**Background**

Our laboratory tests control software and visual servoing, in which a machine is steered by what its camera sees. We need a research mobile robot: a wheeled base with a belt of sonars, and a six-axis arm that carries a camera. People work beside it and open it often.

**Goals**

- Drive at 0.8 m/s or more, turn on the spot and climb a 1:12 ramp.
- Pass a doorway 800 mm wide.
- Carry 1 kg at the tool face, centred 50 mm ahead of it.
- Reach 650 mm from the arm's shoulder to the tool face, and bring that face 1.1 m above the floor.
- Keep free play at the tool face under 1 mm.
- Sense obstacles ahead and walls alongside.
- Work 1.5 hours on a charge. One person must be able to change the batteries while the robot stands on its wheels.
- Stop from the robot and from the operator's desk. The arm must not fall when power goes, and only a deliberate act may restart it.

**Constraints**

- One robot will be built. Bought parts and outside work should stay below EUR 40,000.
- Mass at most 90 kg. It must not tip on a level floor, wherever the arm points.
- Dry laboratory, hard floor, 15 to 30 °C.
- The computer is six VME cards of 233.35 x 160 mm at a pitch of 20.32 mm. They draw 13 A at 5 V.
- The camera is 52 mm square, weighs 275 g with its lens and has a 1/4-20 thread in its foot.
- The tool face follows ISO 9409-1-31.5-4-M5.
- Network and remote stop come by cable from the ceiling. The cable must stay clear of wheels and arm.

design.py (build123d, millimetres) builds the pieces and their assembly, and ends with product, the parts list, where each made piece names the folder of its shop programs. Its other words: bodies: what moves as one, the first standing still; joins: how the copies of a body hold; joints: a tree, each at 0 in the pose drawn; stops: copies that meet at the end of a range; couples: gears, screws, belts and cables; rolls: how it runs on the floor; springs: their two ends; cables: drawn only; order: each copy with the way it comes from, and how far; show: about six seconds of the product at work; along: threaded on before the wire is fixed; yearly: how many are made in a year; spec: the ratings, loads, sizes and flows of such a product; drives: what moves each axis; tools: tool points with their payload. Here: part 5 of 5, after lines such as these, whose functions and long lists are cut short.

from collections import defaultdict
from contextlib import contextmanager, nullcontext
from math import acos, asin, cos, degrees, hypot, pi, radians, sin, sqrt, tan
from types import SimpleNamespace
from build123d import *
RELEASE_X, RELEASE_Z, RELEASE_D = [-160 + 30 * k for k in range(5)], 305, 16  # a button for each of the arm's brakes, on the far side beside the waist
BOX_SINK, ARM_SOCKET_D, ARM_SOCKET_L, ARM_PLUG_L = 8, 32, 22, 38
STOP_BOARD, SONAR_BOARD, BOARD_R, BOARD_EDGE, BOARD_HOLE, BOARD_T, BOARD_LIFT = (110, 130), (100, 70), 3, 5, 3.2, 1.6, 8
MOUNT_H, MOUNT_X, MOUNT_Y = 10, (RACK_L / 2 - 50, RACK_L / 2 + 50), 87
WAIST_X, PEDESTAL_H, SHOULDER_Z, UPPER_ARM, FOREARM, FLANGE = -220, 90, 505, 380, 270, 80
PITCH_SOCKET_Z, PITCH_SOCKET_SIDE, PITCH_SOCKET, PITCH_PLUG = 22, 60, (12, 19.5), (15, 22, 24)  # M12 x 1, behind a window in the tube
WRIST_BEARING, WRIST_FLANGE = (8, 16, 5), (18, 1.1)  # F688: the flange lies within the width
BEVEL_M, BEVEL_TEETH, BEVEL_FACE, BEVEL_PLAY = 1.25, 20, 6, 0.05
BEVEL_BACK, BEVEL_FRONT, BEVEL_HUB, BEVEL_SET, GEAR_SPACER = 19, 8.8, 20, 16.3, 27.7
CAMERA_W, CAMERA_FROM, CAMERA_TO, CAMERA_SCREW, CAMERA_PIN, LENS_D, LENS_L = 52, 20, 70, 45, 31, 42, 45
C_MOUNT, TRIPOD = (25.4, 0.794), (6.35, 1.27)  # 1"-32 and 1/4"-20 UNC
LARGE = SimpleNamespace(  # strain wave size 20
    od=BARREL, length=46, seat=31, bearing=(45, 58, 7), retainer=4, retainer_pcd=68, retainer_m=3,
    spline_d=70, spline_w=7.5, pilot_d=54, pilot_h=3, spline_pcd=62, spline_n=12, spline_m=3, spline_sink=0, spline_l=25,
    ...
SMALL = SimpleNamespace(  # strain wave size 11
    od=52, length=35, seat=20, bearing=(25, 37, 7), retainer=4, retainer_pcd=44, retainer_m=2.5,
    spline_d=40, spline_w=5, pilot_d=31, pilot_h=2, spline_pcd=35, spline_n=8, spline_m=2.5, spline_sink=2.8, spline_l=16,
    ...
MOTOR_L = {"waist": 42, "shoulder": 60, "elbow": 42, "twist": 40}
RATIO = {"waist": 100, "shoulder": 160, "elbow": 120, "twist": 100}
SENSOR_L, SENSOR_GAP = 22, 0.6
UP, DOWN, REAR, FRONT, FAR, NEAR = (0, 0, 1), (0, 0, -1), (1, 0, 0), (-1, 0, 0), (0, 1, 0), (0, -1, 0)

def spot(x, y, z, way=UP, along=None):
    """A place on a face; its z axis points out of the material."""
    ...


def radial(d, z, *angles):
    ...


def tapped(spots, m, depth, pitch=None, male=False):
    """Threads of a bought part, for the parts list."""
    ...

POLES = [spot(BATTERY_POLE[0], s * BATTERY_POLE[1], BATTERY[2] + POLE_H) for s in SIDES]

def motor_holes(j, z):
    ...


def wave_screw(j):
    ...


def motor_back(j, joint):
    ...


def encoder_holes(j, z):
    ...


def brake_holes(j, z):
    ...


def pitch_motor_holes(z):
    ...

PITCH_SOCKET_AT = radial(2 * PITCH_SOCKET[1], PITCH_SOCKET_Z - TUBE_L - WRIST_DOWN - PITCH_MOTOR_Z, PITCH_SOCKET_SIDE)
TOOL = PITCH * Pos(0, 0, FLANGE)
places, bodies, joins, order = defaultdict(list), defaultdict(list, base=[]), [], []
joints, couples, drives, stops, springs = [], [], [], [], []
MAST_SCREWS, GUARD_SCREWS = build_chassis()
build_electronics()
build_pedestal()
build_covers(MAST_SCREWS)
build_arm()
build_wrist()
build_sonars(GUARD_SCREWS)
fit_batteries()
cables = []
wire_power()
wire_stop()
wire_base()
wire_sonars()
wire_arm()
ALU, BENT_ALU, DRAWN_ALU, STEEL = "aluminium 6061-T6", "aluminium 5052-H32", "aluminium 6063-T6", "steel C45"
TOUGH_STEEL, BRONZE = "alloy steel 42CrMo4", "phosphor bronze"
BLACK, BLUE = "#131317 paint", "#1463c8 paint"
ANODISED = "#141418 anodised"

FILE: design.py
MADE = {
    (DRAWN_ALU, "aluminium"): ["Side member", "Cross member", "Side rail", "Front rail", "Near angle", "Far angle"],
    (ALU, "aluminium"): ["Post", "Socket post", "Arm deck", "Mast foot", "Mast stay", "Bearing block", "Bearing cap", "Wheel hub", "Caster plate", "Caster pillar", "Spring cap", "Rack rail",
                         "Box foot", "Pitch adapter", "Pinion spacer", "Gear spacer"],
    (BENT_ALU, "aluminium"): ["Floor plate", "Deck", "Guard bracket", "Sonar box", "Sonar bracket", "Rack side", "Arm collar", "Battery keeper"],
    (BENT_ALU, BLUE): ["Hood", "Hood back", "Skirt", "Front skirt", "Battery door"],
    (BENT_ALU, "#6c6e73 paint"): ["Near panel", "Far panel"],
    (BENT_ALU, ANODISED): ["Wrist cover", "Root cover"],
    (DRAWN_ALU, "#d5281b paint"): ["Mast"],
    (DRAWN_ALU, ANODISED): ["Upper arm", "Guard bar"],
    (ALU, ANODISED): ["Junction box", "Pedestal", "Turret", "Shoulder head", "Shoulder hub", "Elbow hub", "Shoulder can", "Elbow can", "Hose can", "Gear housing", "Twist housing",
                      "Retainer", "Twist retainer", "Forearm root", "Twist plate", "Forearm tube", "Wrist head", "Yoke", "Tool housing", "Camera bracket"],
    (STEEL, "steel"): ["Axle", "Coupling", "Axle spacer", "Spring post", "Wrist shaft", "Pinion shaft", "Tool flange"],
    (TOUGH_STEEL, "blackened steel"): ["Stop pin"],
    (BRONZE, "bronze"): ["Caster bush"],
    (STEEL, "blackened steel"): ["Output shaft", "Twist shaft", "Waist cam", "Shoulder cam", "Elbow cam", "Twist cam"],
    ("mild steel S235", "zinc steel"): ["Battery tray"],
    ("spring steel", "steel"): ["Caster spring"],
    ("acrylic", "#24101f plastic"): ["Top cover", "Front strip"],
    ("acrylic", "#6c80dc translucent plastic"): ["Hose guard"],
    ("PA12", "black plastic"): ["Sonar holder"],
    ("FR4", "green"): ["Stop board", "Sonar board"],
}
pieces = {name: {"folder": name.lower().replace(" ", "_"), "material": material, "finish": finish} for (material, finish), names in MADE.items() for name in names}


def buy(what, material, finish, parts, threads=()):
    """A bought part or unit; parts gives the grams of each piece, and the threads are the first one's."""
    for name, grams in parts.items():
        pieces[name] = {"bought": what, "material": material, "finish": finish, "grams": grams}
    if threads:
        pieces[next(iter(parts))]["threads"] = list(threads)


def male(z, d, length, pitch=None):
    return tapped([spot(0, 0, z)], d, length, pitch, True)


STANDARD = {"Cap": "ISO4762", "Button": "ISO7380", "Set": "ISO4026"}
for name in places:
    words = name.split()
    if words[0] in STANDARD and words[1] == "screw":
        pieces[name] = {"bought": f"{STANDARD[words[0]]} {words[2]}"}
    elif words[0] == "Dowel":
        pieces[name] = {"bought": f"ISO2338 {words[1]}"}
pieces |= {name: {"bought": what} for name, what in {
    "Axle nut": "ISO7040 M12", "Guard nut": "ISO4032 M4", "Clinch nut": "CLINCH M4",
    "Wheel bearing outer": "BEARING 6004", "Wheel bearing inner": "BEARING 6004", "Pinion bearing outer": "BEARING 6802", "Pinion bearing inner": "BEARING 6802",
    "Tool bearing outer": "BEARING 6802", "Tool bearing inner": "BEARING 6802"}.items()}
for m in (5, 6):
    buy(f"T-slot nut M{m}, slot 6", "steel", "zinc steel", {f"T-nut M{m}": 5}, tapped([spot(0, 0, -0.7)], m, 5.1))
for width, length, grams in ((5, 12, 2), (6, 14, 4), (2, 8, 0.2), (3, 16, 1)):
    buy(f"parallel key DIN 6885 A {width}x{width}x{length}", "steel", "steel", {f"Key {width}x{length}": grams})
buy("parallel key DIN 6885 B 3x3x10", "steel", "steel", {"Key 3x10": 0.7})
for hole, grams in ((8, 0.3), (12, 0.5), (22, 1)):
    buy(f"nylon cable bush for a {hole} mm hole", "PA6", "black plastic", {f"Bush {hole}": grams})
buy("thick washer DIN 6340 M12", "steel", "blackened steel", {"Axle washer": 32})
buy("large washer DIN 440 R 6.6 x 22 x 2", "steel", "zinc steel", {"Washer M6": 5})
buy("laminated shim ring 45 x 49 x 1.2, peeled to size", "steel", "steel", {"Bearing shim": 1.1})
buy("laminated shim ring 25 x 28.6 x 1.2, peeled to size", "steel", "steel", {"Twist bearing shim": 0.6})
buy("laminated shim ring 8 x 17.6 x 0.8, peeled to size", "steel", "steel", {"Mesh shim": 0.8})
buy("laminated shim ring 8 x 12 x 0.8, peeled to size", "steel", "steel", {"Tool shim": 0.2})
buy("laminated shim ring 8 x 10.4 x 1.2, peeled to size", "steel", "steel", {"Yoke shim": 0.3})
buy("end cap for T-slot profile 30 x 30", "PA6", "grey plastic", {"Profile cap": 2})
buy("grommet strip for 5 mm plate, 375 long", "PVC", "black plastic", {"Window liner": 7})
buy("cable clip for a 25 mm tube and an 8 mm cable", "PA6", "black plastic", {"Tether clip": 2})
buy("tube plug 25 mm", "LDPE", "black plastic", {"Mast plug": 3})
buy("washer DIN 9021 M4", "steel", "zinc steel", {"Wide washer M4": 0.8})
buy("button head screw 1/4-20 UNC x 1/2", "steel", "steel", {"Camera screw": 5}, male(0, TRIPOD[0], 12.7, TRIPOD[1]))
buy("sealed angular-contact ball bearing 71809, 45 x 58 x 7, of a preloaded back-to-back pair", "steel", "steel", {"Bearing outer": 23, "Bearing inner": 16})
buy("sealed angular-contact ball bearing 71805, 25 x 37 x 7, of a preloaded back-to-back pair", "steel", "steel", {"Twist bearing outer": 13, "Twist bearing inner": 8})
buy("flanged ball bearing F688, 8 x 16 x 5", "steel", "steel", {"Wrist bearing outer": 2.8, "Wrist bearing inner": 1.4})
buy("solid rubber tyre band 200 x 36, bore 160", "rubber", "black rubber", {"Tyre": 460})
buy("DC servo gearmotor 24 V 100 W, planetary gearbox 30:1, spring-applied brake 0.2 N m, 500-line encoder", "steel", BLACK, {"Wheel gearmotor": 2150, "Wheel shaft": 90})
buy("swivel caster 75 mm with top plate, urethane tread, 75 kg", "steel", "zinc steel", {"Caster mount": 210, "Caster fork": 170, "Caster wheel": 110})
pieces["Caster wheel"] |= {"material": "rubber", "finish": "grey rubber"}
buy("sealed lead-acid battery 12 V 30 Ah", "ABS", "dark grey plastic", {"Battery": 9600}, tapped(POLES, 6, 10))
buy("battery terminal fuse 50 A, 58 V, in an insulating cap with a captive M6 screw", "PA6", "red plastic", {"Pole fuse": 35}, male(0, 6, 8))
buy("battery terminal in an insulating cap with a captive M6 screw", "PA6", "black plastic", {"Pole cover": 25}, male(0, 6, 8))
buy("keyed, touch-proof battery connector, latching plug and socket, 2 poles 50 A", "PC", "grey plastic", {"Battery socket": 25, "Battery plug": 22})
buy("knurled thumb screw DIN 464 M5 x 10", "steel", "zinc steel", {"Thumb screw": 16}, male(0, 5, 10))
buy("PWM servo amplifier 24 V, 6 A continuous, 12 A peak, with +-10 V command, enable input and fault output", "aluminium", BLACK, {"Amplifier": 280})
buy("DC-DC converter 24 V to 5 V 100 W", "aluminium", "aluminium", {"Logic converter": 260})
buy("DC-DC converter 24 V to +-12 V 40 W", "aluminium", "aluminium", {"Camera converter": 220})
buy("DC contactor 80 A with an NC mirror contact, coil 24 V 4 W", "PA6", "black plastic", {"Contactor": 350})
buy("blade fuse block with return bar: main fuse 40 A, charge 10 A, converters 7.5 A, controls 3 A", "PA6", "black plastic", {"Fuse block": 110})
buy("hexagon spacer M3 x 8, male-female", "brass", "brass", {"Board spacer": 1.5}, male(0, 3, 5) + tapped([spot(0, 0, BOARD_LIFT)], 3, 6))
buy("anti-vibration mount 15 x 10, M4 male-female", "rubber", "black rubber", {"Rubber mount": 6}, male(0, 4, 5) + tapped([spot(0, 0, MOUNT_H)], 4, 5))
buy("Eurocard guide 160 mm", "PC", "grey plastic", {"Card guide": 7})
buy("VME backplane 6U, 6 slots", "FR4", "green plastic", {"Backplane": 380})
for name, what in (("Processor card", "processor card 68040 with Ethernet, 5 V 4 A"), ("Frame grabber card", "frame grabber card, 5 V 2 A"), ("Image card", "image-processing card, 5 V 3 A"),
                   ("Axis card", "axis card for 4 axes, each with encoder counter, +-10 V command, enable output, fault input and 24 V home input, 5 V 1.5 A"),
                   ("IO card", "digital input, output and timer card, 5 V 1 A")):
    buy(f"VME 6U {what}", "FR4", "aluminium", {name: 400})
buy("wire finger guard for an 80 mm fan", "steel", "chrome", {"Fan guard": 16})
buy("wire finger guard for a 120 mm fan", "steel", "chrome", {"Cage fan guard": 35})
buy("fan 80 x 25, 24 V 2 W", "PBT", "black plastic", {"Fan": 85})
buy("fan 120 x 25, 24 V 4 W, 35 l/s", "PBT", "black plastic", {"Cage fan": 170})
buy("emergency stop button 22 mm, latching, 2 NC 24 V 3 A", "PA6", "red plastic", {"Stop button": 45}, male(0, 22, 14, 1.5))
buy("start button 22 mm, flush, 1 NO 24 V 3 A", "PA6", "green plastic", {"Start button": 30}, male(0, 22, 14, 1.5))
buy("selector switch 22 mm, three positions, 2 NO and 1 NC 24 V 3 A", "PA6", "black plastic", {"Release switch": 45}, male(0, 22, 14, 1.5))
buy("push button 16 mm, flush, spring return, 1 NO 24 V 2 A", "stainless steel", "steel", {"Release button": 12}, male(0, RELEASE_D, 10, 1))
buy("panel nut M16 x 1", "brass", "nickel", {"Button nut": 4}, tapped([spot(0, 0, 5)], RELEASE_D, 5, 1))
buy("keyed panel socket 22 mm, 4 poles, 24 V 3 A", "zinc", "nickel", {"Remote stop socket": 30}, male(0, 22, 14, 1.5))
buy("keyed circular bulkhead socket M32 x 1.5, 48 poles 7.5 A and one coax", "aluminium", "nickel", {"Arm socket": 55}, male(0, ARM_SOCKET_D, 10, 1.5) + male(15, ARM_SOCKET_D, 12, 1.5))
buy("keyed circular plug M32 x 1.5, 48 poles 7.5 A and one coax", "aluminium", "nickel", {"Arm plug": 50}, tapped([spot(0, 0, 5, DOWN)], ARM_SOCKET_D, 10, 1.5))
buy("panel nut M32 x 1.5", "brass", "nickel", {"Arm socket nut": 18}, tapped([spot(0, 0, 5)], ARM_SOCKET_D, 5, 1.5))
buy("modular connector block with four keyed plugs, 48 poles 7.5 A and one coax", "PA6", "grey plastic", {"Harness block": 40})
buy("keyed elbow plug M12 x 1, 12 poles 2 A", "PA6", "black plastic", {"Pitch plug": 14}, tapped([spot(0, 0, 0, DOWN)], PITCH_SOCKET[0], 6, 1))
buy("rubber sleeve grommet for a 3.5 mm lead in a 5 mm hole", "rubber", "black rubber", {"Lead sleeve": 0.7})
buy("battery isolator switch 22 mm, 48 V 100 A", "PA6", "black plastic", {"Isolator": 70}, male(0, 22, 14, 1.5))
buy("keyed charge socket 22 mm, 3 poles, 24 V 10 A", "zinc", "nickel", {"Charge socket": 30}, male(0, 22, 14, 1.5))
buy("panel nut M22 x 1.5", "brass", "nickel", {"Panel nut": 8}, tapped([spot(0, 0, 5)], 22, 5, 1.5))
buy("swivel conduit fitting M25 x 1.5 for 28 mm hose", "PA6", "black plastic", {"Hose fitting": 25}, male(0, 25, 8, 1.5))
buy("electrostatic ultrasonic transducer, series 600, 50 kHz", "steel", "dark grey paint", {"Transducer": 8})
buy("sonar ranging module, series 6500, 5 V 0.1 A", "FR4", "green plastic", {"Ranging module": 20})
buy("electrolytic capacitor 2200 uF 10 V, low ESR, 12.5 x 20", "aluminium", "black plastic", {"Sonar capacitor": 4})
for joint, j, watts, grams, gear_grams in (("waist", LARGE, 60, (340, 110), (105, 48, 110)), ("shoulder", LARGE, 120, (490, 180), (105, 48, 110)),
                                           ("elbow", LARGE, 60, (340, 115), (105, 48, 110)), ("twist", SMALL, 20, (85, 25), (22, 12, 16))):
    name, back = joint.capitalize(), motor_back(j, joint)
    buy(f"DC servo motor 24 V {watts} W, {j.motor_d} x {MOTOR_L[joint]}, with shaft seal, {joint}", "steel", BLACK, dict(zip((f"{name} motor", f"{name} rotor"), grams)),
        tapped(motor_holes(j, -j.wall), j.motor_m, 7) + tapped(brake_holes(j, back), j.brake_m, 6))
    buy(f"strain wave reducer set, size {20 if j is LARGE else 11}, {RATIO[joint]}:1", "steel", "steel",
        dict(zip((f"{name} wave generator", f"{name} flexspline", f"{name} circular spline"), gear_grams)), tapped(wave_screw(j), j.wave_screw[0], (j.wave_d - j.shaft) / 2))
buy("spring-applied brake 24 V 6 W, 0.5 N m", "steel", "zinc steel", {"Brake": 130, "Brake disc": 15}, tapped(encoder_holes(LARGE, -LARGE.brake[1]), 2, 5))
buy("spring-applied brake 24 V 2.5 W, 0.05 N m", "steel", "zinc steel", {"Twist brake": 30, "Twist brake disc": 3}, tapped(encoder_holes(SMALL, -SMALL.brake[1]), 2, 5))
buy("incremental encoder 32 mm, 500 lines with index, 5 V", "PC", "black plastic", {"Encoder": 14, "Code wheel": 2})
buy("incremental encoder 22 mm, 500 lines with index, 5 V", "PC", "black plastic", {"Twist encoder": 6, "Twist code wheel": 1})
for name in ("Code wheel", "Twist code wheel"):
    pieces[name] |= {"material": "aluminium", "finish": "aluminium"}
buy("inductive proximity switch M4 x 0.5, 24 V", "stainless steel", "steel", {"Home switch": 2}, male(SENSOR_L, 4, SENSOR_L, 0.5))
buy("thin nut M4 x 0.5", "stainless steel", "steel", {"Switch nut": 0.3}, tapped([spot(0, 0, 2)], 4, 2, 0.5))
buy("DC servo gearmotor 24 V 20 W, low-backlash planetary gearbox 100:1, 8 mm shaft with keyway, spring-applied brake 2.5 W 0.05 N m, 500-line encoder, home switch, M12 socket",
    "steel", BLACK, {"Pitch gearmotor": 230, "Pitch shaft": 17}, tapped(pitch_motor_holes(0), 2.5, 6) + tapped(PITCH_SOCKET_AT, PITCH_SOCKET[0], 6, 1, True))
buy("flat DC servo gearmotor 24 V 10 W, strain wave reducer 80:1, 500-line encoder, home switch", "steel", BLACK, {"Tool shaft": 16, "Tool gearmotor": 125}, tapped([spot(0, 0, FLANGE - 5.5)], 4, 8))
for name in ("Mitre pinion", "Mitre gear"):
    buy(f"hardened bevel gear, module {BEVEL_M}, {BEVEL_TEETH} teeth, bore {WRIST_BEARING[0]} with keyway and M3 hole, {name.lower()}", "steel", "steel", {name: 25},
        tapped(radial(BEVEL_HUB, -BEVEL_SET, 0), 3, (BEVEL_HUB - WRIST_BEARING[0]) / 2))
buy("keyed miniature plug and socket, 10 poles, M4 stud", "brass", "chrome", {"Wrist plug": 11}, male(0, 4, 4.5))
buy("cable clip 10 mm", "PA6", "black plastic", {"Cable clip": 2})
buy("CCD camera 12 V 3 W, C-mount", "aluminium", BLACK, {"Camera": 190},
    tapped([spot(0, 0, CAMERA_TO)], C_MOUNT[0], 5, C_MOUNT[1]) + tapped([spot(-CAMERA_W / 2, 0, CAMERA_SCREW, FRONT)], TRIPOD[0], 7, TRIPOD[1]))
buy("C-mount lens 8 mm f/1.4", "aluminium", "#23232b paint", {"Lens": 80, "Lens glass": 5}, male(0, C_MOUNT[0], 4, C_MOUNT[1]))
pieces["Lens glass"] |= {"material": "glass", "finish": "clear"}

product = {
    "name": "Research mobile manipulator with camera",
    "yearly": 1,
    "pieces": pieces,
    "bodies": dict(bodies),
    "joins": joins,
    "joints": joints,
    "couples": couples,
    "drives": drives,
    "stops": stops,
    "springs": springs,
    "cables": cables,
    "order": order,
    "tools": [{"on": "Tool flange-1", "at": tuple((TOOL * Pos(0, 0, 50)).position), "payload_kg": 1}],
    "rolls": {"along": FRONT, "wheels": [["left wheel", "Tyre-1"], ["right wheel", "Tyre-2"], ["front caster", "Caster wheel-1"], ["rear caster", "Caster wheel-2"]]},
    "show": [
        {"move": {"shoulder": 60, "elbow": 45, "pitch": 10}, "seconds": 1.2},
        {"move": {"roll": 300, "waist": 75, "twist": -75, "camera": 90}, "seconds": 1.4},
        {"move": {"roll": 500, "waist": -75, "twist": 100, "camera": -90}, "seconds": 1.8},
        {"move": {"waist": 0, "shoulder": 80, "elbow": -20, "twist": 0, "pitch": 60, "camera": 0}, "seconds": 1.2},
        {"move": {"roll": 0, "shoulder": 0, "elbow": 0, "pitch": 0}, "seconds": 1.5},
    ],
    "spec": {"grams": 78000, "volts": 24},
}
